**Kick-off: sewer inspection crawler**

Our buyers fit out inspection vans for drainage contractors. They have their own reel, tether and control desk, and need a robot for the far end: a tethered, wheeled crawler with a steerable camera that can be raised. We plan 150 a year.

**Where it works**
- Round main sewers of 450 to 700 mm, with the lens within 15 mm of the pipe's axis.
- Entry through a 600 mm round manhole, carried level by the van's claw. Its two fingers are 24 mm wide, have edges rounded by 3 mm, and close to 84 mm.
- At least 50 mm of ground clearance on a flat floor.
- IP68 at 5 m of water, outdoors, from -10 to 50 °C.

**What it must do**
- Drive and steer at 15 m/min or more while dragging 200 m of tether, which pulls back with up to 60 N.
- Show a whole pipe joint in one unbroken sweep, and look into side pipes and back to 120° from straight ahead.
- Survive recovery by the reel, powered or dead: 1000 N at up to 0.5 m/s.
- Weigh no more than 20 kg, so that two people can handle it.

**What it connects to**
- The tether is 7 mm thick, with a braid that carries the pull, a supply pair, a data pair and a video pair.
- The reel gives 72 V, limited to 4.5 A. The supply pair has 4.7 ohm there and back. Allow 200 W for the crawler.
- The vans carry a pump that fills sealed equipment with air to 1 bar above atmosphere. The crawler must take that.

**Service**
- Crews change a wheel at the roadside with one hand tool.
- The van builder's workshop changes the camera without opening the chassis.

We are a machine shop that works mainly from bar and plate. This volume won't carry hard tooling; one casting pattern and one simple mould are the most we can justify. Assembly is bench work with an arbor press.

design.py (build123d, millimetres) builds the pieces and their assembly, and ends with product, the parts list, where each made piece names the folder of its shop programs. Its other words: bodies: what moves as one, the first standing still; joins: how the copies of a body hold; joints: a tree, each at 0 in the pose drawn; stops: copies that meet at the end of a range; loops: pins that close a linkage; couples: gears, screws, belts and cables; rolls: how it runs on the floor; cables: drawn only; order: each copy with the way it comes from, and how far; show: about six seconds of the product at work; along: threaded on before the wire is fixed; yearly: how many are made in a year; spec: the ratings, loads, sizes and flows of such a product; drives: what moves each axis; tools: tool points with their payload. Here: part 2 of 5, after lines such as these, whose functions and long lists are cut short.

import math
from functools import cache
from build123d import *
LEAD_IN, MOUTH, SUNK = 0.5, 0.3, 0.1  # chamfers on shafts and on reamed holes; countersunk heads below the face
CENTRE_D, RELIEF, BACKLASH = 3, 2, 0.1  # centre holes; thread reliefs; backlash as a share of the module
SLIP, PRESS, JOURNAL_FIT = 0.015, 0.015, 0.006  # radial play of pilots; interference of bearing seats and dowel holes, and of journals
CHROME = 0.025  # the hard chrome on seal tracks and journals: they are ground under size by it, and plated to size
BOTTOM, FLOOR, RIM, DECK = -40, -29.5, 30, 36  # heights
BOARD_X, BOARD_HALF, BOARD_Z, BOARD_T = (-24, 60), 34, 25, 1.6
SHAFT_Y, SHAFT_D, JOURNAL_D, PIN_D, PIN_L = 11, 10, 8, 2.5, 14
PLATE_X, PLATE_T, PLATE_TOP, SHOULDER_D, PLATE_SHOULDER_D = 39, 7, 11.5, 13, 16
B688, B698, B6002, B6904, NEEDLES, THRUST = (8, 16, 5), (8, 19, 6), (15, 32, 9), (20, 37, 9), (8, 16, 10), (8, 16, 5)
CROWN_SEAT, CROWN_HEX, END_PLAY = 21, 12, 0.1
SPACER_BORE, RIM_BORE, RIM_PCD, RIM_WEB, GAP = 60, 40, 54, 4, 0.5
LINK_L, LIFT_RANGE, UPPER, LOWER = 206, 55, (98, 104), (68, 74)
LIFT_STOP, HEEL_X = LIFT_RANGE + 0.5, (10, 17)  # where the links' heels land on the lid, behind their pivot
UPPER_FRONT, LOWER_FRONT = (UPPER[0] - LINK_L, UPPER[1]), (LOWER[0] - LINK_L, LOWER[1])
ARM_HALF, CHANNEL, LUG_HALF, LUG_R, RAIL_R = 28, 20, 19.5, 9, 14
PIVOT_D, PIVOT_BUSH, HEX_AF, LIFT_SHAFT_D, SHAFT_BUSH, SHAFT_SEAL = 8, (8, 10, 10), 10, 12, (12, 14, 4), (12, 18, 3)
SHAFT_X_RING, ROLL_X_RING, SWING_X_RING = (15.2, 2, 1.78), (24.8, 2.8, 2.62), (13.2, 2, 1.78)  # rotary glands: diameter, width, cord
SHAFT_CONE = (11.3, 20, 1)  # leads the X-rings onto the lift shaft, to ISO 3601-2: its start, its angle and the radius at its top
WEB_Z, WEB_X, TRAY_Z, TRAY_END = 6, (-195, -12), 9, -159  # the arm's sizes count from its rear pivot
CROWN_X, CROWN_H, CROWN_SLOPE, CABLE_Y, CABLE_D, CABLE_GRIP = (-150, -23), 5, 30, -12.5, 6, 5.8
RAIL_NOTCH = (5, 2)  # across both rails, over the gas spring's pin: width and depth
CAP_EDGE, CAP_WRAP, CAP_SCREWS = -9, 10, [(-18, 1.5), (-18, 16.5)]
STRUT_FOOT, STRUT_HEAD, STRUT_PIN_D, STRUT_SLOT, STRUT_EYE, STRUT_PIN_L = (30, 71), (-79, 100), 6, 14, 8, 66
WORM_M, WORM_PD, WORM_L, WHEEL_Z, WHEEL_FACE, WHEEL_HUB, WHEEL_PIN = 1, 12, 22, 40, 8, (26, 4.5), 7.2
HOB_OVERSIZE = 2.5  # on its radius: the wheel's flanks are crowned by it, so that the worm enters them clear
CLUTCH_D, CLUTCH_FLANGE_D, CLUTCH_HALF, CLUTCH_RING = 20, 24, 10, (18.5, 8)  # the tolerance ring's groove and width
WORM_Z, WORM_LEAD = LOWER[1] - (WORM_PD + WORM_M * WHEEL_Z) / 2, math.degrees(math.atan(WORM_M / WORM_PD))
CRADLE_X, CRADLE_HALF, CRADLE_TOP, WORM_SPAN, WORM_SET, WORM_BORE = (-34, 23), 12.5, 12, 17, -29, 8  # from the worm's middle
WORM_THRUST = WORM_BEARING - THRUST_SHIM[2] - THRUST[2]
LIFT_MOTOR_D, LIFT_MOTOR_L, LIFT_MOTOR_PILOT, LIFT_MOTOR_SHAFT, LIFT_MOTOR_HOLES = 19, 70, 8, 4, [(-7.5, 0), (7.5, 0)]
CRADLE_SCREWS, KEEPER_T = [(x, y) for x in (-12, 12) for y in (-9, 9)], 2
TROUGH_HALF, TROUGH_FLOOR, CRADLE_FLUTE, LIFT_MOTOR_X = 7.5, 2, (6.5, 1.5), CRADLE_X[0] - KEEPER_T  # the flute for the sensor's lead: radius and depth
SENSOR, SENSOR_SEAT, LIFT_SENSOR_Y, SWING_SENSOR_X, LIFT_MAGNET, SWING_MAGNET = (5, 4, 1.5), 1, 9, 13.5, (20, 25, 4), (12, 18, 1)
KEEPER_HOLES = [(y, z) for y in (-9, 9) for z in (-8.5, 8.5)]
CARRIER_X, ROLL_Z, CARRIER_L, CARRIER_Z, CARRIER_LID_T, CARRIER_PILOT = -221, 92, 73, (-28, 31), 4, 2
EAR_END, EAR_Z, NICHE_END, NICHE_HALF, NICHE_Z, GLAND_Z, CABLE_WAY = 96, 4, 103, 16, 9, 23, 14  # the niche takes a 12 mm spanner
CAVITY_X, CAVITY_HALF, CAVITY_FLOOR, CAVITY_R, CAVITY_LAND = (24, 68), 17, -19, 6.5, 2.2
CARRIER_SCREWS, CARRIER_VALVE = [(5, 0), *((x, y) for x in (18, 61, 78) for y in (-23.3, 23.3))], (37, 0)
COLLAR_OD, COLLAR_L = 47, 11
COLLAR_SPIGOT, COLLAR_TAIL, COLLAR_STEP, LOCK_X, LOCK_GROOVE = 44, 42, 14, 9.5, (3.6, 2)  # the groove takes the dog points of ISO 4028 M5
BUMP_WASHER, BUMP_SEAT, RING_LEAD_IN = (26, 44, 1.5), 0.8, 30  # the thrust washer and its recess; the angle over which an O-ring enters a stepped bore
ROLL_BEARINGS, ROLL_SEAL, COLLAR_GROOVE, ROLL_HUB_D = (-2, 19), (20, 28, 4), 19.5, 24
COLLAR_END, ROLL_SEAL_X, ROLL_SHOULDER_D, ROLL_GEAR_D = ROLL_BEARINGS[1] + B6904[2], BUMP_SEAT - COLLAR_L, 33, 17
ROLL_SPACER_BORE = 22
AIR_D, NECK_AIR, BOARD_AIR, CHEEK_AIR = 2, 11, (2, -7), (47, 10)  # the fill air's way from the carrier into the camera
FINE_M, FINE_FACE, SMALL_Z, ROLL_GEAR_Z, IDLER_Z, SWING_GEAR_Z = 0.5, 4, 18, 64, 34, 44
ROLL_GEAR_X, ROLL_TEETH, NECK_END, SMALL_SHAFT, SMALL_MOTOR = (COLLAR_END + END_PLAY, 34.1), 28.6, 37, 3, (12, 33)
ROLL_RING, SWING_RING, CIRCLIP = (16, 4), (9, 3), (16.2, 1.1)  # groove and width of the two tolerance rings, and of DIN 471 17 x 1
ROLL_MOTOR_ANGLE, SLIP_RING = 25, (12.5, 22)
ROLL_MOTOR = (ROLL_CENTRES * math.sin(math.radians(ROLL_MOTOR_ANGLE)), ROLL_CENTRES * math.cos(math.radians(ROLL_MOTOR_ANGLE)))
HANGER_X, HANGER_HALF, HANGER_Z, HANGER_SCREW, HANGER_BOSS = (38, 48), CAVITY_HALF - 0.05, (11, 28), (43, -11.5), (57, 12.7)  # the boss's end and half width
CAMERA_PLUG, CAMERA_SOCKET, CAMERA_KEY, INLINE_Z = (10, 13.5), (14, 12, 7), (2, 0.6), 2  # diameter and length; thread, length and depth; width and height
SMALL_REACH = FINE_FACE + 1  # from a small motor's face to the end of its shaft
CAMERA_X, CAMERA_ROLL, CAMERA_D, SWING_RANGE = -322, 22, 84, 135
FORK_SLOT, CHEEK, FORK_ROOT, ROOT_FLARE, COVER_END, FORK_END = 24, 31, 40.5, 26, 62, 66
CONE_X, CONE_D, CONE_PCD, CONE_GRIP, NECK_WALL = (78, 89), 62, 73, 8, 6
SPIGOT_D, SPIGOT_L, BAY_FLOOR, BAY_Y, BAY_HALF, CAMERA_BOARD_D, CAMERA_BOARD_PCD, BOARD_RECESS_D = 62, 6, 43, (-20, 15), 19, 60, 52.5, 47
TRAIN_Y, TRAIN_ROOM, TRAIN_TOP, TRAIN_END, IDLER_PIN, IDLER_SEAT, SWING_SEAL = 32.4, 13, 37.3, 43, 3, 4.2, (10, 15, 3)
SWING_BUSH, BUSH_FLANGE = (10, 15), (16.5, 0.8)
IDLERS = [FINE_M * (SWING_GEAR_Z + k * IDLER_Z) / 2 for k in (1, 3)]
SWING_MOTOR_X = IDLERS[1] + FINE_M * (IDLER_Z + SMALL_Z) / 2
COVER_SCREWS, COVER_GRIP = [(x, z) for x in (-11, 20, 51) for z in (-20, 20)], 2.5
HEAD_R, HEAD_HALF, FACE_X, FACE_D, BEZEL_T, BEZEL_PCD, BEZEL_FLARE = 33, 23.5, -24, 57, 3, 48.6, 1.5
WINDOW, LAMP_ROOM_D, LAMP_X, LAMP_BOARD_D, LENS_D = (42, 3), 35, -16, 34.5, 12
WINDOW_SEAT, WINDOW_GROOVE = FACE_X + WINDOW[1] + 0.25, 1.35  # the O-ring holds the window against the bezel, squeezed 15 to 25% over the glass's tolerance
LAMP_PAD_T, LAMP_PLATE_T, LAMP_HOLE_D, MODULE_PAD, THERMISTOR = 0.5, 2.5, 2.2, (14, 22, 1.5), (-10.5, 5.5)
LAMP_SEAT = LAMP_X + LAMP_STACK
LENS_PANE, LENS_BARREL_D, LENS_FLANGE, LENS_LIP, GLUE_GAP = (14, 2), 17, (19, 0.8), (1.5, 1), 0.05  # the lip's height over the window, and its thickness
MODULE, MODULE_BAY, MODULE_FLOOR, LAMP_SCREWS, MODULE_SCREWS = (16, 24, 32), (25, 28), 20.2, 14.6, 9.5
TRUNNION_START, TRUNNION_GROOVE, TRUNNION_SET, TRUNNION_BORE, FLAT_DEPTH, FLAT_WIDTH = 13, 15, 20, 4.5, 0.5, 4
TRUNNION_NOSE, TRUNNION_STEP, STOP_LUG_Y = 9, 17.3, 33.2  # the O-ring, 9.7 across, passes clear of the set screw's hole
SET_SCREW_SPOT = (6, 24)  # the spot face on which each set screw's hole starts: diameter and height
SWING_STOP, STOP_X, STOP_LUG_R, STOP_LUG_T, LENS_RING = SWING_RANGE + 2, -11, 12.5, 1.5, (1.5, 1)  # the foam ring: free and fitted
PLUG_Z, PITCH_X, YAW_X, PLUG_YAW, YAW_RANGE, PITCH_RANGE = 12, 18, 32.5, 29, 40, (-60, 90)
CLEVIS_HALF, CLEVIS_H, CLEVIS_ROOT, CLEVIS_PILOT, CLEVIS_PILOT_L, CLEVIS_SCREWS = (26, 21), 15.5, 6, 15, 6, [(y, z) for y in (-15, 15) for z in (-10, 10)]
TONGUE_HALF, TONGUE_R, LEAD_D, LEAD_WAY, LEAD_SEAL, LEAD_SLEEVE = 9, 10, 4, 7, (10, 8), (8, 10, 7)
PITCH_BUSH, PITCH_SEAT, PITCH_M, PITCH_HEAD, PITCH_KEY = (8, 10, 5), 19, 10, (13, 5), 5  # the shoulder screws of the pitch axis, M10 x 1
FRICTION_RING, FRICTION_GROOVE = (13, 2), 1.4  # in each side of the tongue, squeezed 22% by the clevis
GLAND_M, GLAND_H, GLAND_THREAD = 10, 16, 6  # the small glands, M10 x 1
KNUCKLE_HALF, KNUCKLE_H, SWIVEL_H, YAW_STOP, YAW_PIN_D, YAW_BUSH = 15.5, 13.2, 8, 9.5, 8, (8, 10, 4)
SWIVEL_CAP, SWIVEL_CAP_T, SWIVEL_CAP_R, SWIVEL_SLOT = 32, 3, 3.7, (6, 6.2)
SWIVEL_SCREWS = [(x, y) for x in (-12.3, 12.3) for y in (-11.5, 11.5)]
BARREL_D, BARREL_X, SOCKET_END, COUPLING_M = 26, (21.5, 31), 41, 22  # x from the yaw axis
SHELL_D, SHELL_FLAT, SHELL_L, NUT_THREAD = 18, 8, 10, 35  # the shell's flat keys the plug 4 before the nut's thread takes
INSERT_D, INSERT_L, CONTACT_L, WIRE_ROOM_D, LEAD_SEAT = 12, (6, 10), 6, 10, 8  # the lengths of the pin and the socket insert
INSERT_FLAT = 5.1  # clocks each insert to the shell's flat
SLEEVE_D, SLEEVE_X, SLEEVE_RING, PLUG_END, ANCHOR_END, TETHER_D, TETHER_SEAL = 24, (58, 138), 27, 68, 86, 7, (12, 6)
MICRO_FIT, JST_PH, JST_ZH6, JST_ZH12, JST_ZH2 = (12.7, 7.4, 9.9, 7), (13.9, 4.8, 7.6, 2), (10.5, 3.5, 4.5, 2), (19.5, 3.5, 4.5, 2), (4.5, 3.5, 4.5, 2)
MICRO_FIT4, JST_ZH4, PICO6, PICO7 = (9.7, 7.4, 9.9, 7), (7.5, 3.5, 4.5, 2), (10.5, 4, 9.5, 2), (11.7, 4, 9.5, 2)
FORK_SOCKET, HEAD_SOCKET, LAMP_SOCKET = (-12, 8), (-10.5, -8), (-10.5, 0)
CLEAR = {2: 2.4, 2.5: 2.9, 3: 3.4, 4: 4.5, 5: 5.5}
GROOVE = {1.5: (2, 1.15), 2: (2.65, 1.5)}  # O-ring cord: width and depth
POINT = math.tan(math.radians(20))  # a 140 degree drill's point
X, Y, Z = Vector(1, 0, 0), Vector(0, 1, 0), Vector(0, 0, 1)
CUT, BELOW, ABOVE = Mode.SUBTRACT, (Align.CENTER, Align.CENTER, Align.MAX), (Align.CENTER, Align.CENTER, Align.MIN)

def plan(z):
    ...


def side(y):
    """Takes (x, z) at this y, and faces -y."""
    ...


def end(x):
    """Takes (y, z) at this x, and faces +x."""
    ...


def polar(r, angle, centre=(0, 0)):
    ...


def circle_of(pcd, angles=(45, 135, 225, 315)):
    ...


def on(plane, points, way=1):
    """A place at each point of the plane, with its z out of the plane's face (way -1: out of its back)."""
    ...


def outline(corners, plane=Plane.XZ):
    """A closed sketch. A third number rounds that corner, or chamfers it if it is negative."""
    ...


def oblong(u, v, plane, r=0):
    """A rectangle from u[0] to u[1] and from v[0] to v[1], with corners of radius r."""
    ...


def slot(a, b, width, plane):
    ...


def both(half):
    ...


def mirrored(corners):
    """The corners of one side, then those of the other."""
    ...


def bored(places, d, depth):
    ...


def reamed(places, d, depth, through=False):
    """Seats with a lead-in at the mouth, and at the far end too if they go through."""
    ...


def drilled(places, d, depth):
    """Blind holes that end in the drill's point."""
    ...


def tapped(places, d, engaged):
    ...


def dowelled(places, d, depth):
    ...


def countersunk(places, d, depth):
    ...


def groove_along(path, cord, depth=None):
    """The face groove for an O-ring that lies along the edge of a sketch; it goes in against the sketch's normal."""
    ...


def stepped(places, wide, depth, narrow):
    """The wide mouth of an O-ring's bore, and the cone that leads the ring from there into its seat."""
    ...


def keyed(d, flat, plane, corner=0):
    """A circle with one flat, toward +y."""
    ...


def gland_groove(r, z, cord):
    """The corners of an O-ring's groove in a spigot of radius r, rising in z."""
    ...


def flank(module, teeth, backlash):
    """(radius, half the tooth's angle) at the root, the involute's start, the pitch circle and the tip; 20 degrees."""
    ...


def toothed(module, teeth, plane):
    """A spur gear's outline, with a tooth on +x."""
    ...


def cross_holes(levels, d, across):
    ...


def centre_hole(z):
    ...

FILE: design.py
def make_worm_cradle():
    low, seat = DECK - WORM_Z, B688[1]
    with BuildPart() as p:
        extrude(oblong(CRADLE_X, both(CRADLE_HALF), plan(low)), CRADLE_TOP - low)
        extrude(oblong(both(WORM_SPAN), both(TROUGH_HALF), plan(TROUGH_FLOOR), 4.2), CRADLE_TOP, mode=CUT)
        extrude(oblong(both(SENSOR[0] / 2 + GLUE_GAP), (0, CRADLE_HALF), plan(CRADLE_TOP)), -SENSOR_SEAT, mode=CUT)
        bored(on(plan(CRADLE_TOP), [(0, CRADLE_HALF + CRADLE_FLUTE[0] - CRADLE_FLUTE[1])]), 2 * CRADLE_FLUTE[0], CRADLE_TOP - low)
        reamed([end(CRADLE_X[1]).location], seat + SLIP, 2 * CRADLE_X[1])
        bored([end(CRADLE_X[1]).location], SHOULDER_D, CRADLE_X[1] - CRADLE_X[0])
        bored(on(plan(CRADLE_TOP), [(WORM_SET, 0)]), 4, CRADLE_TOP)  # way for the set screw and its key
        tapped(on(end(CRADLE_X[0]), KEEPER_HOLES, -1) + on(end(CRADLE_X[1]), KEEPER_HOLES), 2.5, 4)
        tapped(on(plan(low), CRADLE_SCREWS, -1), 3, 4.6)
    return p.part


def cradle_plate(hole):
    with BuildPart() as p:
        extrude(oblong(both(CRADLE_HALF), (DECK - WORM_Z + 0.2, CRADLE_TOP), plan(0), 2), KEEPER_T)
        bored(on(plan(KEEPER_T), KEEPER_HOLES), CLEAR[2.5], KEEPER_T)
        bored(on(plan(KEEPER_T), [(0, 0)]), hole, KEEPER_T)
    return p.part


def make_bearing_keeper():
    return cradle_plate(SHOULDER_D)


def flange_blank():
    return cradle_plate(LIFT_MOTOR_PILOT + 0.2)


def make_motor_flange():
    with BuildPart() as p:
        add(flange_blank())
        countersunk(on(plan(KEEPER_T), LIFT_MOTOR_HOLES), 2, KEEPER_T)
    return p.part


WORM_TIP, WORM_ROOT = WORM_PD / 2 + WORM_M, WORM_PD / 2 - 1.2 * WORM_M
WORM_GAP = math.pi * WORM_M / 2 + 0.1  # the groove's width on the pitch line


def worm_blank():
    r, neck, nose, shoulder = (JOURNAL_D - JOURNAL_FIT) / 2, WORM_ROOT - 0.1, CRADLE_X[0] + 1.5, WORM_THRUST - END_PLAY / 2
    with BuildPart() as p:
        revolve(outline([(0, nose), (r, nose, -LEAD_IN), (r, -shoulder), (neck, -shoulder), (neck, -WORM_L / 2), (WORM_TIP, -WORM_L / 2, -1),
                         (WORM_TIP, WORM_L / 2, -1), (neck, WORM_L / 2), (neck, shoulder), (r, shoulder), (r, CRADLE_X[1], -LEAD_IN), (0, CRADLE_X[1])]), Axis.Z)
        drilled(on(plan(nose), [(0, 0)], -1), LIFT_MOTOR_SHAFT - 0.2, WORM_BORE + 1)
        bored(on(plan(nose), [(0, 0)], -1), LIFT_MOTOR_SHAFT, WORM_BORE)
    return p.part


def make_worm():
    lead, width = math.pi * WORM_M, lambda r: WORM_GAP / 2 + (r - WORM_PD / 2) * math.tan(math.radians(20))
    section = outline([(r, way * width(r)) for r, way in ((WORM_ROOT, -1), (WORM_TIP + 0.2, -1), (WORM_TIP + 0.2, 1), (WORM_ROOT, 1))])
    one_turn = sweep(section, Helix(lead, lead, WORM_PD / 2), is_frenet=True)
    with BuildPart() as p:
        add(worm_blank())
        for k in range(-5, 5):
            add(Pos(0, 0, k * lead) * one_turn, mode=CUT)
        bored(on(end(JOURNAL_D), [(0, WORM_SET)]), 3, 2 * JOURNAL_D)
    return p.part


def make_worm_wheel():
    """The rim's throat and its gaps wrap round the worm, the gaps on a larger radius, so that the flanks meet near the middle of the face."""
    (hub_d, hub), half, centres = WHEEL_HUB, WHEEL_FACE / 2, LOWER[1] - WORM_Z
    root, start, pitch, tip = flank(WORM_M, WHEEL_Z, 2 * BACKLASH * WORM_M)
    corner, rim = lambda point, way: polar(point[0], way * (180 / WHEEL_Z - point[1])), tip[0] + WORM_M / 2
    with BuildSketch() as section:
        with BuildLine():
            for way in (-1, 1):
                ThreePointArc(corner(start, way), corner(pitch, way), corner(tip, way))
            Polyline(corner(tip, -1), corner((rim + 0.2, tip[1]), -1), corner((rim + 0.2, tip[1]), 1), corner(tip, 1))
            Line(corner(root, -1), corner(root, 1)) if start[0] == root[0] else Polyline(corner(start, -1), corner(root, -1), corner(root, 1), corner(start, 1))
        make_face()
    hob_axis = Axis((centres + HOB_OVERSIZE, 0, 0), Y)
    gap = Rot(-WORM_LEAD, 0, 0) * revolve(section.sketch.rotate(hob_axis, -60), hob_axis, 120)
    with BuildPart() as p:
        revolve(outline([(0, -hub), (hub_d / 2, -hub, -MOUTH), (hub_d / 2, -half), (rim, -half), (rim, half), (hub_d / 2, half), (hub_d / 2, hub, -MOUTH), (0, hub)]), Axis.Z)
        Torus(centres, centres - tip[0] + 0.05, mode=CUT)
        with PolarLocations(0, WHEEL_Z, 180 / WHEEL_Z):
            add(gap, mode=CUT)
        reamed([Pos(0, 0, hub)], CLUTCH_D, 2 * hub, through=True)
    return p.part


def make_clutch_hub():
    r, floor, half = CLUTCH_D / 2 - SLIP, CLUTCH_RING[0] / 2, CLUTCH_RING[1] / 2 + 0.1
    with BuildPart() as p:
        revolve(outline([(0, -CLUTCH_HALF), (r, -CLUTCH_HALF, -LEAD_IN), (r, -half), (floor, -half), (floor, half), (r, half), (r, WHEEL_HUB[1]),
                         (CLUTCH_FLANGE_D / 2, WHEEL_HUB[1]), (CLUTCH_FLANGE_D / 2, CLUTCH_HALF, -LEAD_IN), (0, CLUTCH_HALF)]), Axis.Z)
        reamed([Pos(0, 0, CLUTCH_HALF)], LIFT_SHAFT_D, 2 * CLUTCH_HALF, through=True)
        cross_holes([WHEEL_PIN], 3, CLUTCH_FLANGE_D)
    return p.part


LIFT_JOURNAL, SHAFT_TAPER = LIFT_SHAFT_D - 2 * (SLIP + CHROME), math.tan(math.radians(SHAFT_CONE[1]))
LIFT_JOURNAL_END = CHANNEL - (LIFT_JOURNAL - SHAFT_CONE[0]) / 2 / SHAFT_TAPER


def lift_shaft_blank():
    """The hexagons' corners are turned to pass inside the X-rings, which a cone then spreads onto the journal."""
    r, nose, tip = LIFT_JOURNAL / 2, SHAFT_CONE[0] / 2, ARM_HALF - 0.2
    with BuildPart() as p:
        revolve(outline(mirrored([(0, -tip), (nose - LEAD_IN, -tip), (nose, LEAD_IN / SHAFT_TAPER - tip), (nose, -CHANNEL), (r, -LIFT_JOURNAL_END, SHAFT_CONE[2])])), Axis.Z)
        tapped(on(plan(tip), [(0, 0)]) + on(plan(-tip), [(0, 0)], -1), 5, 9)
    return p.part


def make_lift_shaft():
    with BuildPart() as p:
        add(lift_shaft_blank())
        with BuildSketch(plan(CHANNEL), Plane((0, 0, -CHANNEL), X, -Z)):
            Circle(LIFT_SHAFT_D)
            RegularPolygon(HEX_AF / 2 - 0.05, 6, major_radius=False, mode=CUT)
        extrude(amount=ARM_HALF - CHANNEL, mode=CUT)
        cross_holes([WHEEL_PIN], 3, LIFT_SHAFT_D)
    return p.part


def make_lower_link():
    # The heel ends the rise before the gas spring does
    sole = [(*polar(math.hypot(x, LOWER[1] - DECK), LIFT_STOP + math.degrees(math.atan2(DECK - LOWER[1], x))), 1.5) for x in HEEL_X]
    with BuildPart() as p:
        with BuildSketch():
            SlotCenterPoint((-LINK_L / 2, 0), (0, 0), 2 * LUG_R)
            add(outline([(0, -LUG_R), *sole, polar(LUG_R, 66)], Plane.XY))
            RegularPolygon(HEX_AF / 2, 6, major_radius=False, mode=CUT)
            with Locations((-LINK_L, 0)):
                Circle(PIVOT_D / 2, mode=CUT)
        extrude(amount=ARM_HALF - CHANNEL)
    return p.part


ARM_STRUT = (STRUT_HEAD[0] - UPPER[0], STRUT_HEAD[1] - UPPER[1])
RAIL_NOTCH_X = [ARM_STRUT[0] + x for x in both(RAIL_NOTCH[0] / 2)]
CROWN_RUN = CROWN_H / math.tan(math.radians(CROWN_SLOPE))


def make_upper_arm():
    top = RAIL_R + CROWN_H
    with BuildPart() as p:
        extrude(slot((-LINK_L, 0), (0, 0), 2 * RAIL_R, side(0)), ARM_HALF, both=True)
        # The raised back, bevelled along both sides and at the front
        extrude(outline([(-ARM_HALF, RAIL_R), (ARM_HALF, RAIL_R), (ARM_HALF - CROWN_RUN, top), (CROWN_RUN - ARM_HALF, top)], end(CROWN_X[0])), CROWN_X[1] - CROWN_X[0])
        extrude(outline([(CROWN_X[0], RAIL_R), (CROWN_X[0] + CROWN_RUN, top), (CROWN_X[0], top)], side(0)), ARM_HALF, both=True, mode=CUT)
        extrude(oblong((-LINK_L - RAIL_R, RAIL_R), both(CHANNEL), plan(-RAIL_R)), RAIL_R + WEB_Z, mode=CUT)
        for span in ((-LINK_L - 2 * RAIL_R, WEB_X[0]), (WEB_X[1], 2 * RAIL_R)):
            extrude(oblong(span, both(CHANNEL), plan(0), 3.2), top, mode=CUT)
        extrude(oblong((-LINK_L, TRAY_END), both(CHANNEL), plan(TRAY_Z), 3.2), top, mode=CUT)
        extrude(oblong((TRAY_END - 1, 0), (CABLE_Y - CABLE_GRIP / 2, CABLE_Y + CABLE_GRIP / 2), plan(top - CABLE_D)), CABLE_D, mode=CUT)
        extrude(oblong(RAIL_NOTCH_X, both(ARM_HALF), plan(RAIL_R)), -RAIL_NOTCH[1], mode=CUT)
        reamed(on(side(-ARM_HALF), [(0, 0), (-LINK_L, 0)]), PIVOT_D, 2 * ARM_HALF, through=True)
        reamed(on(side(-ARM_HALF), [ARM_STRUT]), STRUT_PIN_D + 0.1, 2 * ARM_HALF, through=True)
        bored(on(plan(RAIL_R), CAP_SCREWS), 3, RAIL_R)
    return p.part


def make_arm_cap():
    start, top = CROWN_X[1] + 0.2, RAIL_R + CROWN_H
    with BuildPart() as p:
        with BuildSketch(side(ARM_HALF)):
            with BuildLine():
                Polyline((0, top), (start, top), (start, RAIL_R), (0, RAIL_R))
                for r in (RAIL_R, top):
                    RadiusArc((0, r), polar(r, CAP_WRAP), r)
                Line(polar(RAIL_R, CAP_WRAP), polar(top, CAP_WRAP))
            make_face()
        extrude(amount=ARM_HALF - CAP_EDGE)
        countersunk(on(plan(top), CAP_SCREWS), 3, CROWN_H)
    return p.part


CLIP_AT, CLIP_GROOVE = ARM_HALF + 0.1, 0.8


def clip_groove(r, groove_d, z):
    return [(r, z), (groove_d / 2, z), (groove_d / 2, z + CLIP_GROOVE), (r, z + CLIP_GROOVE)]


def make_pivot_pin():
    r, tip = PIVOT_D / 2 - 0.02, ARM_HALF + 2.6
    with BuildPart() as p:
        revolve(outline([(0, -ARM_HALF - 1.5), (6, -ARM_HALF - 1.5, -LEAD_IN), (6, -ARM_HALF), (r, -ARM_HALF), *clip_groove(r, 6, CLIP_AT),
                         (r, tip, -LEAD_IN), *centre_hole(tip)]), Axis.Z)
    return p.part


def make_gas_spring_pin():
    r, tip = STRUT_PIN_D / 2, STRUT_PIN_L / 2
    with BuildPart() as p:
        revolve(outline([(0, -tip), (r, -tip, -LEAD_IN), *clip_groove(r, 4, -CLIP_AT - CLIP_GROOVE), *clip_groove(r, 4, CLIP_AT),
                         (r, tip, -LEAD_IN), (0, tip)]), Axis.Z)
    return p.part


# ---------------------------------------------------------------- camera carrier
CARRIER_PIVOTS = [(x - CARRIER_X, z - ROLL_Z) for x, z in (UPPER_FRONT, LOWER_FRONT)]
CARRIER_TOP, CARRIER_UNDER = CARRIER_Z[1] + CARRIER_LID_T, CARRIER_Z[1] - CARRIER_PILOT


def cavity(grow, z):
    return oblong((CAVITY_X[0] - grow, CAVITY_X[1] + grow), both(CAVITY_HALF + grow), plan(z), CAVITY_R + grow)


def make_carrier():
    (ux, uz), (lx, lz) = CARRIER_PIVOTS
    low, high = CARRIER_Z
    with BuildPart() as p:
        # The tail runs at 45 degrees round both pivots
        extrude(outline([(0, low, -2), (lx + LUG_R * math.sqrt(2) + low - lz, low, LUG_R), (ux + LUG_R, uz + LUG_R * (1 - math.sqrt(2)), LUG_R - 0.5),
                         (ux + LUG_R, uz + LUG_R, LUG_R - 0.5), (EAR_END, uz + LUG_R, 6.5), (EAR_END, high, 2), (0, high)], side(0)), ARM_HALF, both=True)
        for y in (-LUG_HALF, ARM_HALF):
            extrude(outline([(CARRIER_L, low - 1), (2 * EAR_END, low - 1), (2 * EAR_END, high), (EAR_END + 0.5, high), (EAR_END + 0.5, EAR_Z, 4),
                             (CARRIER_L, EAR_Z, 6.5)], side(y)), ARM_HALF - LUG_HALF, mode=CUT)
        extrude(oblong((CARRIER_L, NICHE_END), both(NICHE_HALF), plan(NICHE_Z), 3.2), high, mode=CUT)
        extrude(oblong((EAR_END, 2 * EAR_END), both(CABLE_WAY / 2), plan(uz)), high, mode=CUT)
        extrude(cavity(0, CAVITY_FLOOR), high - CAVITY_FLOOR, mode=CUT)
        groove_along(cavity(CAVITY_LAND, high), 1.5)
        tapped(on(plan(high), CARRIER_SCREWS), 3, 6.1)
        tapped(on(plan(CAVITY_FLOOR), [HANGER_SCREW]), 4, 5)
        with Locations(*on(end(0), [(0, 0)], -1)):
            Cylinder(COLLAR_TAIL / 2, CAVITY_X[0] + CAVITY_R, align=BELOW, mode=CUT)
            Cone(COLLAR_SPIGOT / 2, COLLAR_SPIGOT / 2 + LEAD_IN, LEAD_IN, align=BELOW, mode=CUT)
        stepped(on(end(0), [(0, 0)], -1), COLLAR_SPIGOT, COLLAR_STEP, COLLAR_TAIL)
        bored(on(side(-ARM_HALF), [(LOCK_X, 0)]), 5, 2 * ARM_HALF)
        bored(on(end(CARRIER_L), [(0, GLAND_Z)]), GLAND_M, CARRIER_L - CAVITY_X[1] + 1)
        reamed(on(side(-LUG_HALF), CARRIER_PIVOTS), PIVOT_BUSH[1], 2 * LUG_HALF, through=True)
    return p.part


def make_carrier_lid():
    with BuildPart() as p:
        extrude(outline(mirrored([(0, -ARM_HALF, 2), (EAR_END - 2, -ARM_HALF, 2), (EAR_END - 2, -NICHE_HALF, 2), (CARRIER_L - GAP, -NICHE_HALF, 3.2)]), plan(CARRIER_Z[1])), CARRIER_LID_T)
        chamfer(p.faces().sort_by(Axis.Z)[-1].edges(), LEAD_IN)
        extrude(cavity(-0.05, CARRIER_UNDER), CARRIER_PILOT)
        countersunk(on(plan(CARRIER_TOP), CARRIER_SCREWS), 3, CARRIER_LID_T)
        bored(on(plan(CARRIER_TOP), [CARRIER_VALVE]), 8, CARRIER_TOP - CARRIER_UNDER)
    return p.part


INLINE_SOCKETS = [(-1, PICO6), (1, PICO7)]  # the side of the hanger's boss: arm cable, roll motor


def make_roll_hanger():
    """The cavity's floor and walls locate it. It holds the roll motor, and its boss the camera's socket."""
    (shoulder, top), (front, back), (boss_end, boss_half) = HANGER_Z, HANGER_X, HANGER_BOSS
    tower = ROLL_MOTOR[0] - SMALL_MOTOR[0] / 2 - 3
    with BuildPart() as p:
        extrude(outline([(HANGER_HALF, CAVITY_FLOOR, -LEAD_IN), (-HANGER_HALF, CAVITY_FLOOR, -LEAD_IN), (-HANGER_HALF, shoulder), (tower, shoulder, 2.2),
                         (tower, top, 2), (HANGER_HALF, top, 2)], end(front)), back - front)
        extrude(oblong(both(boss_half), (CAVITY_FLOOR, shoulder), end(back)), boss_end - back)
        bored([end(boss_end).location], CAMERA_SOCKET[0], boss_end - front)
        reamed(on(end(back), [ROLL_MOTOR]), SMALL_MOTOR[0], back - front)
        bored(on(plan(top), [(sum(HANGER_X) / 2, ROLL_MOTOR[0])]), 3, top - ROLL_MOTOR[1])
        bored(on(plan(shoulder), [HANGER_SCREW]), CLEAR[4], shoulder - CAVITY_FLOOR)
    return p.part


def make_roll_collar():
    """Stays on the camera with its bearings and seals, and plugs into the carrier; the O-ring on its thinner tail passes clear of the lock screws' holes."""
    seat, seal, gland, washer, land = (B6904[1] - PRESS) / 2, ROLL_SEAL[1] / 2, ROLL_X_RING[0] / 2, BUMP_WASHER[1] / 2 + 0.1, B6904[0] / 2 + 0.25
    r, tail, step, (low, high) = COLLAR_SPIGOT / 2 - SLIP, COLLAR_TAIL / 2 - SLIP, COLLAR_STEP - GAP, (LOCK_X + x for x in both(LOCK_GROOVE[0] / 2))
    floor, seal_back, relief = COLLAR_SPIGOT / 2 - LOCK_GROOVE[1], ROLL_SEAL_X + ROLL_SEAL[2], ROLL_BEARINGS[0] - 0.4
    with BuildPart() as p:
        revolve(outline([(washer, -COLLAR_L), (COLLAR_OD / 2, -COLLAR_L, -LEAD_IN), (COLLAR_OD / 2, 0), (r, 0), (r, low), (floor, low), (floor, high), (r, high),
                         (r, step, -LEAD_IN), (tail, step), *gland_groove(COLLAR_TAIL / 2, COLLAR_GROOVE, 1.5), (tail, COLLAR_END, -0.8), (seat, COLLAR_END, -MOUTH),
                         (seat, ROLL_BEARINGS[0]), (ROLL_SHOULDER_D / 2, ROLL_BEARINGS[0]), (ROLL_SHOULDER_D / 2, relief), (land, relief),
                         (land, seal_back + ROLL_X_RING[1]), (gland, seal_back + ROLL_X_RING[1]), (gland, seal_back, -MOUTH), (seal, seal_back),
                         (seal, ROLL_SEAL_X, -0.4), (washer, ROLL_SEAL_X)]), Axis.Z)
    return p.part


def make_roll_spacer():
    """Backs the collar's wall where the lock screws bear on it; its faces are relieved, so that they touch only the bearings' outer rings."""
    r, rim, bore, length = (B6904[1] - PRESS) / 2 - SLIP, ROLL_SHOULDER_D / 2, ROLL_SPACER_BORE / 2, ROLL_BEARINGS[1] - ROLL_BEARINGS[0] - B6904[2]
    with BuildPart() as p:
        revolve(outline([(bore, GAP), (rim, GAP), (rim, 0), (r, 0, -MOUTH), (r, length, -MOUTH), (rim, length), (rim, length - GAP), (bore, length - GAP)]), Axis.Z)
    return p.part


def make_roll_gear():
    start, stop = ROLL_GEAR_X
    with BuildPart() as p:
        with Locations((0, 0, start)):
            Cylinder(ROLL_HUB_D / 2, stop - start, align=ABOVE)
        extrude(toothed(FINE_M, ROLL_GEAR_Z, plan(ROLL_TEETH)), FINE_FACE)
        reamed([Pos(0, 0, start) * Rot(180, 0, 0)], ROLL_GEAR_D, stop - start)
    return p.part


def pinion_bore():
    return keyed(SMALL_SHAFT + 2 * SLIP, SMALL_SHAFT / 2 - FLAT_DEPTH + SLIP, Plane.XY)


def make_camera_pinion():
    with BuildPart() as p:
        extrude(toothed(FINE_M, SMALL_Z, Plane.XY), FINE_FACE)
        extrude(pinion_bore(), FINE_FACE, mode=CUT)
    return p.part


# ---------------------------------------------------------------- camera
CONE_SCREWS = circle_of(CONE_PCD, (60, 120, 240, 300))
CAMERA_BOARD_HOLES = circle_of(CAMERA_BOARD_PCD)
BEZEL_SCREWS = circle_of(BEZEL_PCD, (65, 115, 245, 295))
FORK_GROOVE, CAMERA_BOARD_X, NECK_SHIFT = FORK_END + SPIGOT_L / 2, FORK_END + SPIGOT_L, CARRIER_X - CAMERA_X
SWING_MOTOR_Y = TRAIN_Y + FINE_FACE - SMALL_REACH
SWING_SET_Y, SWING_SET_X = 20.5, SWING_MOTOR_X + SMALL_MOTOR[0] / 2 + 6


def set_screw_flat(z, r):
    extrude(oblong(both(r), (z - FLAT_WIDTH / 2, z + FLAT_WIDTH / 2), side(r)), FLAT_DEPTH, mode=CUT)


def ring_groove(r, ring, middle):
    """The corners of a tolerance ring's groove in a shaft of radius r, rising in z."""
    low, high = middle - ring[1] / 2 - 0.1, middle + ring[1] / 2 + 0.1
    return [(r, low), (ring[0] / 2, low), (ring[0] / 2, high), (r, high)]


ROLL_RING_X, CIRCLIP_X, SWING_RING_Y = sum(ROLL_GEAR_X) / 2, ROLL_GEAR_X[1], TRAIN_Y + FINE_FACE / 2


def make_camera_neck():
    r, bore, floor, shoulder, tip = CAMERA_D / 2, SLIP_RING[0] / 2, CONE_X[1] - NECK_WALL, NECK_SHIFT + ROLL_GEAR_X[0], NECK_SHIFT + NECK_END
    journal, seat, clip, air = B6904[0] / 2 - 0.01, ROLL_GEAR_D / 2 - SLIP, NECK_SHIFT + CIRCLIP_X, NECK_SHIFT + NECK_AIR
    # The seals go on over a cone, and the air hole lies in a waist that their lips don't touch
    waist = [(journal, air - 1.5 * AIR_D), (journal - GAP, air - 0.75 * AIR_D), (journal - GAP, air + 0.75 * AIR_D), (journal, air + 1.5 * AIR_D)]
    with BuildPart() as p:
        revolve(outline([(SPIGOT_D / 2, FORK_END, -0.8), (r, FORK_END, -LEAD_IN), (r, CONE_X[0], 8), (CONE_D / 2, CONE_X[1], 4), (journal, CONE_X[1], 2), *waist,
                         (journal, shoulder - 1.6), (journal - 0.6, shoulder), (seat, shoulder), *ring_groove(seat, ROLL_RING, NECK_SHIFT + ROLL_RING_X),
                         (seat, clip), (CIRCLIP[0] / 2, clip), (CIRCLIP[0] / 2, clip + CIRCLIP[1]), (seat, clip + CIRCLIP[1]), (seat, tip, -MOUTH),
                         (bore, tip, -0.3), (bore, floor, -1), (SPIGOT_D / 2 - 4, floor), (SPIGOT_D / 2, floor - 4)]), Axis.Z)
        bored(on(plan(CONE_X[1]), CONE_SCREWS), CLEAR[3], CONE_X[1] - FORK_END)
        bored(on(plan(CONE_X[1]), CONE_SCREWS), 6, CONE_X[1] - FORK_END - CONE_GRIP)
        bored([across(air, journal)], AIR_D, journal)
    return p.part


def bullet(length):
    """The camera's skin: a ball nose about the swing axis, and a cylinder behind it."""
    r = CAMERA_D / 2
    with BuildSketch() as section:
        with BuildLine():
            RadiusArc((-r, 0), (0, r), r)
            Polyline((0, r), (length, r), (length, 0), (-r, 0))
        make_face()
    return section.sketch


def fork_blank():
    r, back = SPIGOT_D / 2 - 3 * SLIP, CAMERA_BOARD_X
    with BuildPart() as p:
        revolve(bullet(FORK_END), Axis.X)
        split(bisect_by=end(-35), keep=Keep.TOP)
        spigot = [(0, FORK_END), (r - SLIP, FORK_END), *gland_groove(r, FORK_GROOVE, 1.5), (r - SLIP, back, -LEAD_IN), (BOARD_RECESS_D / 2, back),
                  (BOARD_RECESS_D / 2, back - 1.5), (0, back - 1.5)]
        revolve(outline([(c[1], c[0], *c[2:]) for c in spigot], Plane.XY), Axis.X)
    return p.part


def cheek_seal_path(way):
    return slot((0, 0), (TRAIN_END, 0), 2 * TRAIN_ROOM + 4.4, Plane((0, way * CHEEK, 0), X, way * Y))


def sensor_pocket():
    return slot(*((SWING_SENSOR_X + x, 0) for x in both(SENSOR[0] / 2)), SENSOR[1] + 2 * GLUE_GAP, side(-CHEEK))

def make_camera_fork():
    r = CAMERA_D / 2
    with BuildPart() as p:
        add(fork_blank())
        extrude(oblong((-2 * r, FORK_ROOT), both(FORK_SLOT), plan(0)), r, both=True, mode=CUT)
        for way in (-1, 1):
            # The slot's root flares, so that the lens can look back
            extrude(outline([(FORK_ROOT - 7, way * (ROOT_FLARE - 7)), (FORK_ROOT + r - ROOT_FLARE + 1, way * (r + 1)), (FORK_ROOT - 7, way * (r + 1))], side(0)),
                    FORK_SLOT, both=True, mode=CUT)
            extrude(oblong((-r, COVER_END), sorted((way * CHEEK, way * (r + 1))), plan(0)), r, both=True, mode=CUT)
            groove_along(cheek_seal_path(way), 1.5)
            tapped(on(side(way * CHEEK), COVER_SCREWS, -way), 2.5, 3.5)
        extrude(oblong(BAY_Y, both(BAY_HALF), end(BAY_FLOOR), 10), CAMERA_BOARD_X - BAY_FLOOR, mode=CUT)
        reamed(on(side(-CHEEK), [(0, 0)]), SWING_BUSH[1] - PRESS, 2 * CHEEK, through=True)
        extrude(sensor_pocket(), -SENSOR[2], mode=CUT)
        reamed(on(side(-CHEEK), [(SWING_MOTOR_X, 0)]), SMALL_MOTOR[0], 2 * CHEEK, through=True)
        dowelled(on(side(CHEEK), [(x, 0) for x in IDLERS], -1) + on(side(-CHEEK), [(STOP_X, 0)]), IDLER_PIN, IDLER_SEAT)
        bored(on(side(CHEEK), [CHEEK_AIR], -1), AIR_D, CHEEK)
        bored(on(end(CAMERA_BOARD_X), [(SWING_SET_Y, 0)]), 4, CAMERA_BOARD_X - SWING_SET_X)
        bored(on(end(CAMERA_BOARD_X), [(SWING_SET_Y, 0)]), 3, CAMERA_BOARD_X - SWING_MOTOR_X)
        tapped(on(end(FORK_END), CONE_SCREWS), 3, 4)
        tapped(on(end(CAMERA_BOARD_X), CAMERA_BOARD_HOLES), 2.5, 4.4)
    return p.part


def make_cheek_cover():
    with BuildPart() as p:
        revolve(bullet(COVER_END - 0.2), Axis.X)
        split(bisect_by=plan(CHEEK), keep=Keep.TOP)
        extrude(slot((0, 0), (TRAIN_END, 0), 2 * TRAIN_ROOM, plan(CHEEK)), TRAIN_TOP - CHEEK, mode=CUT)
        bored(on(plan(CAMERA_D / 2), COVER_SCREWS), CLEAR[2.5], CAMERA_D / 2 - CHEEK)
        bored(on(plan(CAMERA_D / 2), COVER_SCREWS), 5, CAMERA_D / 2 - CHEEK - COVER_GRIP)
    return p.part


TRUNNION_COLLAR, SWING_GLAND_Y = CHEEK + BUSH_FLANGE[1] + END_PLAY / 2, FORK_SLOT + SWING_SEAL[2]
TRUNNION_TRACK = (SWING_BUSH[0] - 2 * (SLIP + CHROME), TRUNNION_SET + FLAT_WIDTH / 2, TRUNNION_COLLAR)  # where the seals and the bush run: diameter as ground, from, to


def make_swing_bush():
    """Carries a trunnion; its inner end is the gland of the X-ring, which the lip seal's back closes."""
    bore, r, gland, (flange_d, flange), floor = SWING_BUSH[0] / 2 + 0.02, SWING_BUSH[1] / 2 + 0.01, SWING_X_RING[0] / 2, BUSH_FLANGE, SWING_GLAND_Y + SWING_X_RING[1]
    with BuildPart() as p:
        revolve(outline([(gland, SWING_GLAND_Y), (r, SWING_GLAND_Y, -MOUTH), (r, CHEEK), (flange_d / 2, CHEEK), (flange_d / 2, CHEEK + flange),
                         (bore, CHEEK + flange, -0.2), (bore, floor), (gland, floor)]), Axis.Z)
    return p.part


def trunnion(bore, top):
    """The shank that both trunnions share: a thinner nose with the O-ring's groove, a flat for the set screw, and a collar up to top."""
    r, nose, collar = SWING_BUSH[0] / 2, TRUNNION_NOSE / 2, SWING_MAGNET[0] / 2 - GLUE_GAP
    track, start, stop = TRUNNION_TRACK
    revolve(outline([(bore / 2, TRUNNION_START), (nose - SLIP, TRUNNION_START, -MOUTH), *gland_groove(nose, TRUNNION_GROOVE, 1.5), (nose - SLIP, TRUNNION_STEP - GAP),
                     (r - SLIP, TRUNNION_STEP + GAP), (r - SLIP, start), (track / 2, start), (track / 2, stop), (collar, stop), (collar, top), (bore / 2, top)]), Axis.Z)
    set_screw_flat(TRUNNION_SET, r)


def make_gear_trunnion():
    r, tip = SWING_BUSH[0] / 2 - SLIP, TRAIN_TOP - 0.3
    with BuildPart() as p:
        trunnion(0, TRAIN_Y)
        revolve(outline([(0, TRAIN_Y), (r, TRAIN_Y), *ring_groove(r, SWING_RING, SWING_RING_Y), (r, tip, -MOUTH), (0, tip)]), Axis.Z)
    return p.part


def make_swing_gear():
    with BuildPart() as p:
        extrude(toothed(FINE_M, SWING_GEAR_Z, plan(TRAIN_Y)), FINE_FACE)
        reamed([Pos(0, 0, TRAIN_Y) * Rot(180, 0, 0)], SWING_BUSH[0], FINE_FACE)
    return p.part


def trunnion_blank():
    bore, top = TRUNNION_BORE / 2, STOP_LUG_Y + STOP_LUG_T
    with BuildPart() as p:
        trunnion(TRUNNION_BORE, STOP_LUG_Y)
        revolve(outline([(bore, STOP_LUG_Y), (STOP_LUG_R, STOP_LUG_Y), (STOP_LUG_R, top), (bore + STOP_LUG_T, top)]), Axis.Z)
    return p.part


def make_hollow_trunnion():
    # The flange's lug meets a dowel at each end of the swing, before the wires are wrung
    spread, flange_r = 180 - SWING_STOP - math.degrees(math.asin(IDLER_PIN / 2 / -STOP_X)), 7
    with BuildPart() as p:
        add(trunnion_blank())
        with BuildSketch(plan(STOP_LUG_Y)) as waste:
            Circle(STOP_LUG_R + 1)
            Circle(flange_r, mode=CUT)
            Polygon((0, 0), *(polar(2 * STOP_LUG_R, a) for a in both(spread)), align=None, mode=CUT)
            fillet([v for v in waste.vertices() if v.X > 0 and math.hypot(v.X, v.Y) < flange_r + 0.1], 2.2)
        extrude(amount=STOP_LUG_T, mode=CUT)
    return p.part


def make_idler_gear():
    with BuildPart() as p:
        with Locations((0, 0, CHEEK + 0.1)):
            Cylinder(4, TRAIN_TOP - CHEEK - 0.3, align=ABOVE)
        extrude(toothed(FINE_M, IDLER_Z, plan(TRAIN_Y)), FINE_FACE)
        bored([Pos(0, 0, TRAIN_TOP)], IDLER_PIN + 0.1, TRAIN_TOP)
    return p.part


def head_blank():
    glass, waist = WINDOW_SEAT, polar(HEAD_R, 104)
    with BuildPart() as p:
        with BuildSketch():
            with BuildLine():
                RadiusArc(waist, (HEAD_R, 0), HEAD_R)
                Polyline(waist, (FACE_X, FACE_D / 2), (FACE_X, WINDOW[0] / 2 + 0.1), (glass, WINDOW[0] / 2 + 0.1), (glass, LAMP_ROOM_D / 2),
                         (LAMP_SEAT, LAMP_ROOM_D / 2), (LAMP_SEAT, 0), (HEAD_R, 0))
            make_face()
        revolve(axis=Axis.X)
    return p.part


def window_seal_path():
    with BuildSketch(Plane((WINDOW_SEAT, 0, 0), Y, -X)) as path:
        Circle((WINDOW[0] - GROOVE[2][0]) / 2 + 0.1)
    return path.sketch


def make_camera_head():
    with BuildPart() as p:
        add(head_blank())
        Box(4 * HEAD_R, 2 * HEAD_HALF, 4 * HEAD_R, mode=Mode.INTERSECT)
        extrude(oblong(both(MODULE_BAY[0] / 2), both(MODULE_BAY[1] / 2), end(LAMP_SEAT), 5.2), MODULE_FLOOR - LAMP_SEAT, mode=CUT)
        groove_along(window_seal_path(), 2, WINDOW_GROOVE)
        mouths = on(side(-HEAD_HALF), [(0, 0)]) + on(side(HEAD_HALF), [(0, 0)], -1)
        bored(mouths, TRUNNION_NOSE, HEAD_HALF)
        stepped(mouths, SWING_BUSH[0], HEAD_HALF - TRUNNION_STEP, TRUNNION_NOSE)
        reamed(mouths, SWING_BUSH[0], MOUTH)
        set_screws = on(plan(HEAD_R), [(0, y) for y in both(TRUNNION_SET)])
        bored(set_screws, SET_SCREW_SPOT[0], HEAD_R - SET_SCREW_SPOT[1])
        bored(set_screws, 4, HEAD_R - 11)
        bored(set_screws, 3, HEAD_R)
        tapped(on(end(FACE_X), BEZEL_SCREWS, -1), 2.5, 5.1)
        tapped(on(end(LAMP_SEAT), [(y, 0) for y in both(LAMP_SCREWS)], -1), 2, 3.4)
    return p.part


def make_bezel():
    with BuildPart() as p:
        with BuildSketch():
            Circle(FACE_D / 2)
            Rectangle(2 * HEAD_HALF, FACE_D, mode=Mode.INTERSECT)
            Circle(LAMP_ROOM_D / 2, mode=CUT)
        extrude(amount=BEZEL_T)
        with Locations((0, 0, BEZEL_T)):
            Cone(LAMP_ROOM_D / 2, LAMP_ROOM_D / 2 + BEZEL_FLARE, BEZEL_FLARE, align=BELOW, mode=CUT)
        countersunk(on(plan(BEZEL_T), BEZEL_SCREWS), 2.5, BEZEL_T)
    return p.part


WINDOW_Z = LAMP_X - FACE_X - WINDOW[1], LAMP_X - FACE_X  # its two faces, from the lamp board
PANE_Z = WINDOW_Z[1] + LENS_LIP[0] - LENS_LIP[1] - LENS_PANE[1]


def make_lens_barrel():
    """Stands through the lamps' window and holds the lens's own pane, so that no light reaches the lens through glass."""
    r, bore, back, front = LENS_BARREL_D / 2, LENS_PANE[0] / 2 + GLUE_GAP, WINDOW_Z[0] - LENS_FLANGE[1], WINDOW_Z[1] + LENS_LIP[0]
    with BuildPart() as p:
        revolve(outline([(bore, back), (LENS_FLANGE[0] / 2, back), (LENS_FLANGE[0] / 2, WINDOW_Z[0]), (r, WINDOW_Z[0]), (r, front, -MOUTH),
                         (LENS_D / 2, front, -LEAD_IN), (LENS_D / 2, front - LENS_LIP[1]), (bore, front - LENS_LIP[1])]), Axis.Z)
    return p.part


def make_camera_board():
    with BuildPart() as p:
        Cylinder(CAMERA_BOARD_D / 2, BOARD_T, align=ABOVE)
        bored(on(plan(BOARD_T), [BOARD_AIR]), AIR_D, BOARD_T)
        bored(on(plan(BOARD_T), CAMERA_BOARD_HOLES), 2.7, BOARD_T)
    return p.part


LAMP_HOLES = [(-LAMP_SCREWS, 0), (LAMP_SCREWS, 0), (0, -MODULE_SCREWS), (0, MODULE_SCREWS)]


def lamp_disc(thickness):
    Cylinder(LAMP_BOARD_D / 2, thickness, align=ABOVE)
    bored(on(plan(thickness), [(0, 0)]), LENS_D + 0.5, thickness)
    bored(on(plan(thickness), LAMP_HOLES), LAMP_HOLE_D, thickness)


def socket_window():
    return oblong([LAMP_SOCKET[0] + u for u in both(JST_ZH2[1] / 2 + 0.15)], both(JST_ZH2[0] / 2 + 0.5), Plane.XY, 0.4)


def make_lamp_board():
    with BuildPart() as p:
        lamp_disc(BOARD_T)
    return p.part


def make_lamp_pad():
    """Insulates the whole back of the lamp board, and passes its heat to the lamp plate."""
    with BuildPart() as p:
        lamp_disc(LAMP_PAD_T)
        extrude(socket_window(), LAMP_PAD_T, mode=CUT)
    return p.part


def make_lamp_plate():
    """Lies under all of the lamps' vias, and spreads their heat to the head's ledge, where it is bedded in thermal paste."""
    with BuildPart() as p:
        lamp_disc(LAMP_PLATE_T)
        extrude(socket_window(), LAMP_PLATE_T, mode=CUT)
        bored(on(plan(LAMP_PLATE_T), [THERMISTOR]), LAMP_HOLE_D, LAMP_PLATE_T)
    return p.part


# ---------------------------------------------------------------- folding joint and plug
def clevis_seal_path():
    with BuildSketch(Plane((0, 0, 0), Y, -X)) as path:
        Circle(10.75)
    return path.sketch


def make_clevis():
    length, (root, tip) = PITCH_X + CLEVIS_H, CLEVIS_HALF
    lowest, upright = (polar(CLEVIS_H, angle, (PITCH_X, 0)) for angle in PITCH_RANGE)
    with BuildPart() as p:
        # The cheeks' ends are round, so that the plug lines up with the tether's pull; the knuckle stops on their tops, and on a flat far below level
        with BuildSketch(side(0)):
            with BuildLine():
                Polyline(upright, (0, CLEVIS_H), (0, -CLEVIS_H), (PITCH_X + CLEVIS_H * math.tan(math.radians(45 + PITCH_RANGE[0] / 2)), -CLEVIS_H), lowest)
                ThreePointArc(lowest, polar(CLEVIS_H - GAP, sum(PITCH_RANGE) / 2, (PITCH_X, 0)), upright)
            make_face()
        extrude(amount=root, both=True)
        extrude(outline(mirrored([(0, -root), (CLEVIS_ROOT, -root), (length, -tip)]), plan(-CLEVIS_H)), 2 * CLEVIS_H, mode=Mode.INTERSECT)
        extrude(oblong((CLEVIS_ROOT, 2 * length), both(TONGUE_HALF + 0.15), plan(0)), CLEVIS_H, both=True, mode=CUT)
        with Locations(end(0).location):
            Cylinder(CLEVIS_PILOT / 2 - 2 * SLIP, CLEVIS_PILOT_L, align=BELOW)
        groove_along(clevis_seal_path(), 1.5)
        bored(on(end(-CLEVIS_PILOT_L), [(0, 0)], -1), GLAND_M, GLAND_THREAD + 1.6)
        bored([end(length).location], GLAND_M - 1, 2 * length)
        bored(on(end(length), CLEVIS_SCREWS), CLEAR[4], length)
        bored(on(end(length), CLEVIS_SCREWS), 8, length - CLEVIS_ROOT)
        bored(on(side(-root), [(PITCH_X, 0)]), PITCH_M, 2 * root)
        bored(on(side(-root), [(PITCH_X, 0)]) + on(side(root), [(PITCH_X, 0)], -1), PITCH_HEAD[0] + 0.5, root - PITCH_SEAT)
    return p.part


PITCH_THREAD_END, PITCH_TIP = TONGUE_HALF + 0.5 - PITCH_SEAT, TONGUE_HALF - PITCH_BUSH[2] - PITCH_SEAT  # from the head's seat


def pivot_screw_blank():
    pin, r, (head_d, head) = PITCH_BUSH[0] / 2 - 0.02, PITCH_M / 2, PITCH_HEAD
    with BuildPart() as p:
        revolve(outline([(0, PITCH_TIP), (pin, PITCH_TIP, -MOUTH), (pin, PITCH_THREAD_END), (r, PITCH_THREAD_END, -0.7), (r, -RELIEF), (r - 0.8, -RELIEF), (r - 0.8, 0),
                         (head_d / 2, 0), (head_d / 2, head, -LEAD_IN), (0, head)]), Axis.Z)
        drilled([Pos(0, 0, head)], PITCH_KEY, head - 1.5)
    return p.part


def make_pivot_screw():
    with BuildPart() as p:
        add(pivot_screw_blank())
        socket(PITCH_KEY, PITCH_HEAD[1], PITCH_HEAD[1] - 2)
    return p.part


def friction_path(way):
    with BuildSketch(Plane((0, way * TONGUE_HALF, 0), X, way * Y)) as path:
        Circle(sum(FRICTION_RING) / 2)
    return path.sketch


def make_knuckle():
    rear, web = YAW_X + SWIVEL_CAP / 2, YAW_X - YAW_STOP
    with BuildPart() as p:
        extrude(outline(mirrored([(CLEVIS_H, -KNUCKLE_HALF), (rear, -KNUCKLE_HALF, SWIVEL_CAP_R)]), plan(0)), KNUCKLE_H, both=True)
        extrude(slot((0, 0), (CLEVIS_H, 0), 2 * TONGUE_R, side(0)), TONGUE_HALF, both=True)
        extrude(oblong((web, rear), both(KNUCKLE_HALF), plan(0)), SWIVEL_H + 0.2, both=True, mode=CUT)
        extrude(oblong((-2 * TONGUE_R, CLEVIS_H), both(LEAD_WAY / 2 + 0.1), plan(0)), TONGUE_R, both=True, mode=CUT)
        bored([end(rear).location], LEAD_SLEEVE[1], rear - CLEVIS_H)
        reamed(on(side(-TONGUE_HALF), [(0, 0)]), PITCH_BUSH[1], 2 * TONGUE_HALF, through=True)
        reamed(on(plan(KNUCKLE_H), [(YAW_X, 0)]), YAW_PIN_D, 2 * KNUCKLE_H, through=True)
        for way in (-1, 1):
            tapped(on(plan(way * KNUCKLE_H), [(YAW_X + x, y) for x, y in SWIVEL_SCREWS], way), 2.5, 5.1)
            groove_along(friction_path(way), FRICTION_RING[1], FRICTION_GROOVE)
    return p.part


def make_swivel_cap():
    with BuildPart() as p:
        extrude(oblong(both(SWIVEL_CAP / 2), both(KNUCKLE_HALF), plan(0), SWIVEL_CAP_R), SWIVEL_CAP_T)
        revolve(outline([(0, 0), (YAW_PIN_D / 2 - 0.02, 0), (YAW_PIN_D / 2 - 0.02, LEAD_WAY / 2 - KNUCKLE_H, -LEAD_IN), (0, LEAD_WAY / 2 - KNUCKLE_H)]), Axis.Z)
        countersunk(on(plan(SWIVEL_CAP_T), SWIVEL_SCREWS), 2.5, SWIVEL_CAP_T)
    return p.part


SOCKET_FACE, PLUG_BORE, FACE_RING = SOCKET_END - SHELL_L, TETHER_D + 1, (12, 1.5)
INSERT_FLOOR, WIRE_ROOM = SOCKET_FACE - 0.2 - INSERT_L[0], LEAD_SEAT + LEAD_SEAL[1]
BRAID, SEAL_ROOM, SEAL_GRIP = 0.4, 11, 1  # the tether's seal fills 68% of its room behind the anchor; the lead's seal is this much wider than its seat
ANCHOR_START, TETHER_SEAT = PLUG_END + BRAID, ANCHOR_END + SEAL_ROOM - TETHER_SEAL[1]


def shell(plane):
    """The connector's shell: round, with one flat that keys it."""
    return keyed(SHELL_D, SHELL_FLAT, plane, 3)


def insert_seat(plane, play=0):
    return keyed(INSERT_D - 2 * play, INSERT_FLAT - play, plane, 2.1)


def swivel_blank():
    r, thread, nose, seat = BARREL_D / 2, COUPLING_M / 2, -YAW_STOP, (LEAD_SEAL[0] - SEAL_GRIP) / 2
    gland_floor = SOCKET_FACE - GROOVE[FACE_RING[1]][1]
    corners = [(0, nose), (r, nose), (r, BARREL_X[1], -LEAD_IN), (thread - 0.8, BARREL_X[1]), (thread - 0.8, BARREL_X[1] + RELIEF), (thread, BARREL_X[1] + RELIEF),
               (thread, SOCKET_END, -0.7), (SHELL_FLAT, SOCKET_END, -1.4), (SHELL_FLAT, gland_floor), (WIRE_ROOM_D / 2, gland_floor),
               (WIRE_ROOM_D / 2, WIRE_ROOM + 1), (seat, WIRE_ROOM), (seat, LEAD_SEAT), (LEAD_WAY / 2, LEAD_SEAT),
               (LEAD_WAY / 2, SWIVEL_SLOT[0]), (0, SWIVEL_SLOT[0] - LEAD_WAY / 2 * POINT)]
    with BuildPart() as p:
        revolve(outline([(c[1], c[0], *c[2:]) for c in corners], Plane.XY), Axis.X)
    return p.part


def make_swivel():
    r, spread = BARREL_D / 2 + 1, math.radians(YAW_RANGE)
    with BuildPart() as p:
        add(swivel_blank())
        extrude(shell(end(SOCKET_FACE)), SHELL_L, mode=CUT)
        extrude(insert_seat(end(INSERT_FLOOR)), INSERT_L[0], mode=CUT)
        for z in (SWIVEL_H, -r):
            extrude(oblong((-r, BARREL_X[0]), both(r), plan(z)), r - SWIVEL_H, mode=CUT)
        # The tongue's flanks stop on the knuckle's web
        heel = (r * math.sin(spread) - YAW_STOP) / math.cos(spread)
        extrude(outline([(-YAW_STOP / math.cos(spread), 0, YAW_STOP + 1), (heel, r), (-r, r), (-r, -r), (heel, -r)], plan(-r)), 2 * r, mode=CUT)
        extrude(oblong((-r, SWIVEL_SLOT[0]), both(r), plan(0)), SWIVEL_SLOT[1] / 2, both=True, mode=CUT)
        reamed(on(plan(SWIVEL_H), [(0, 0)]), YAW_BUSH[1], 2 * SWIVEL_H, through=True)
    return p.part


NOSE_FLANGE = SOCKET_END + 0.3  # the nose seats on the shell's floor
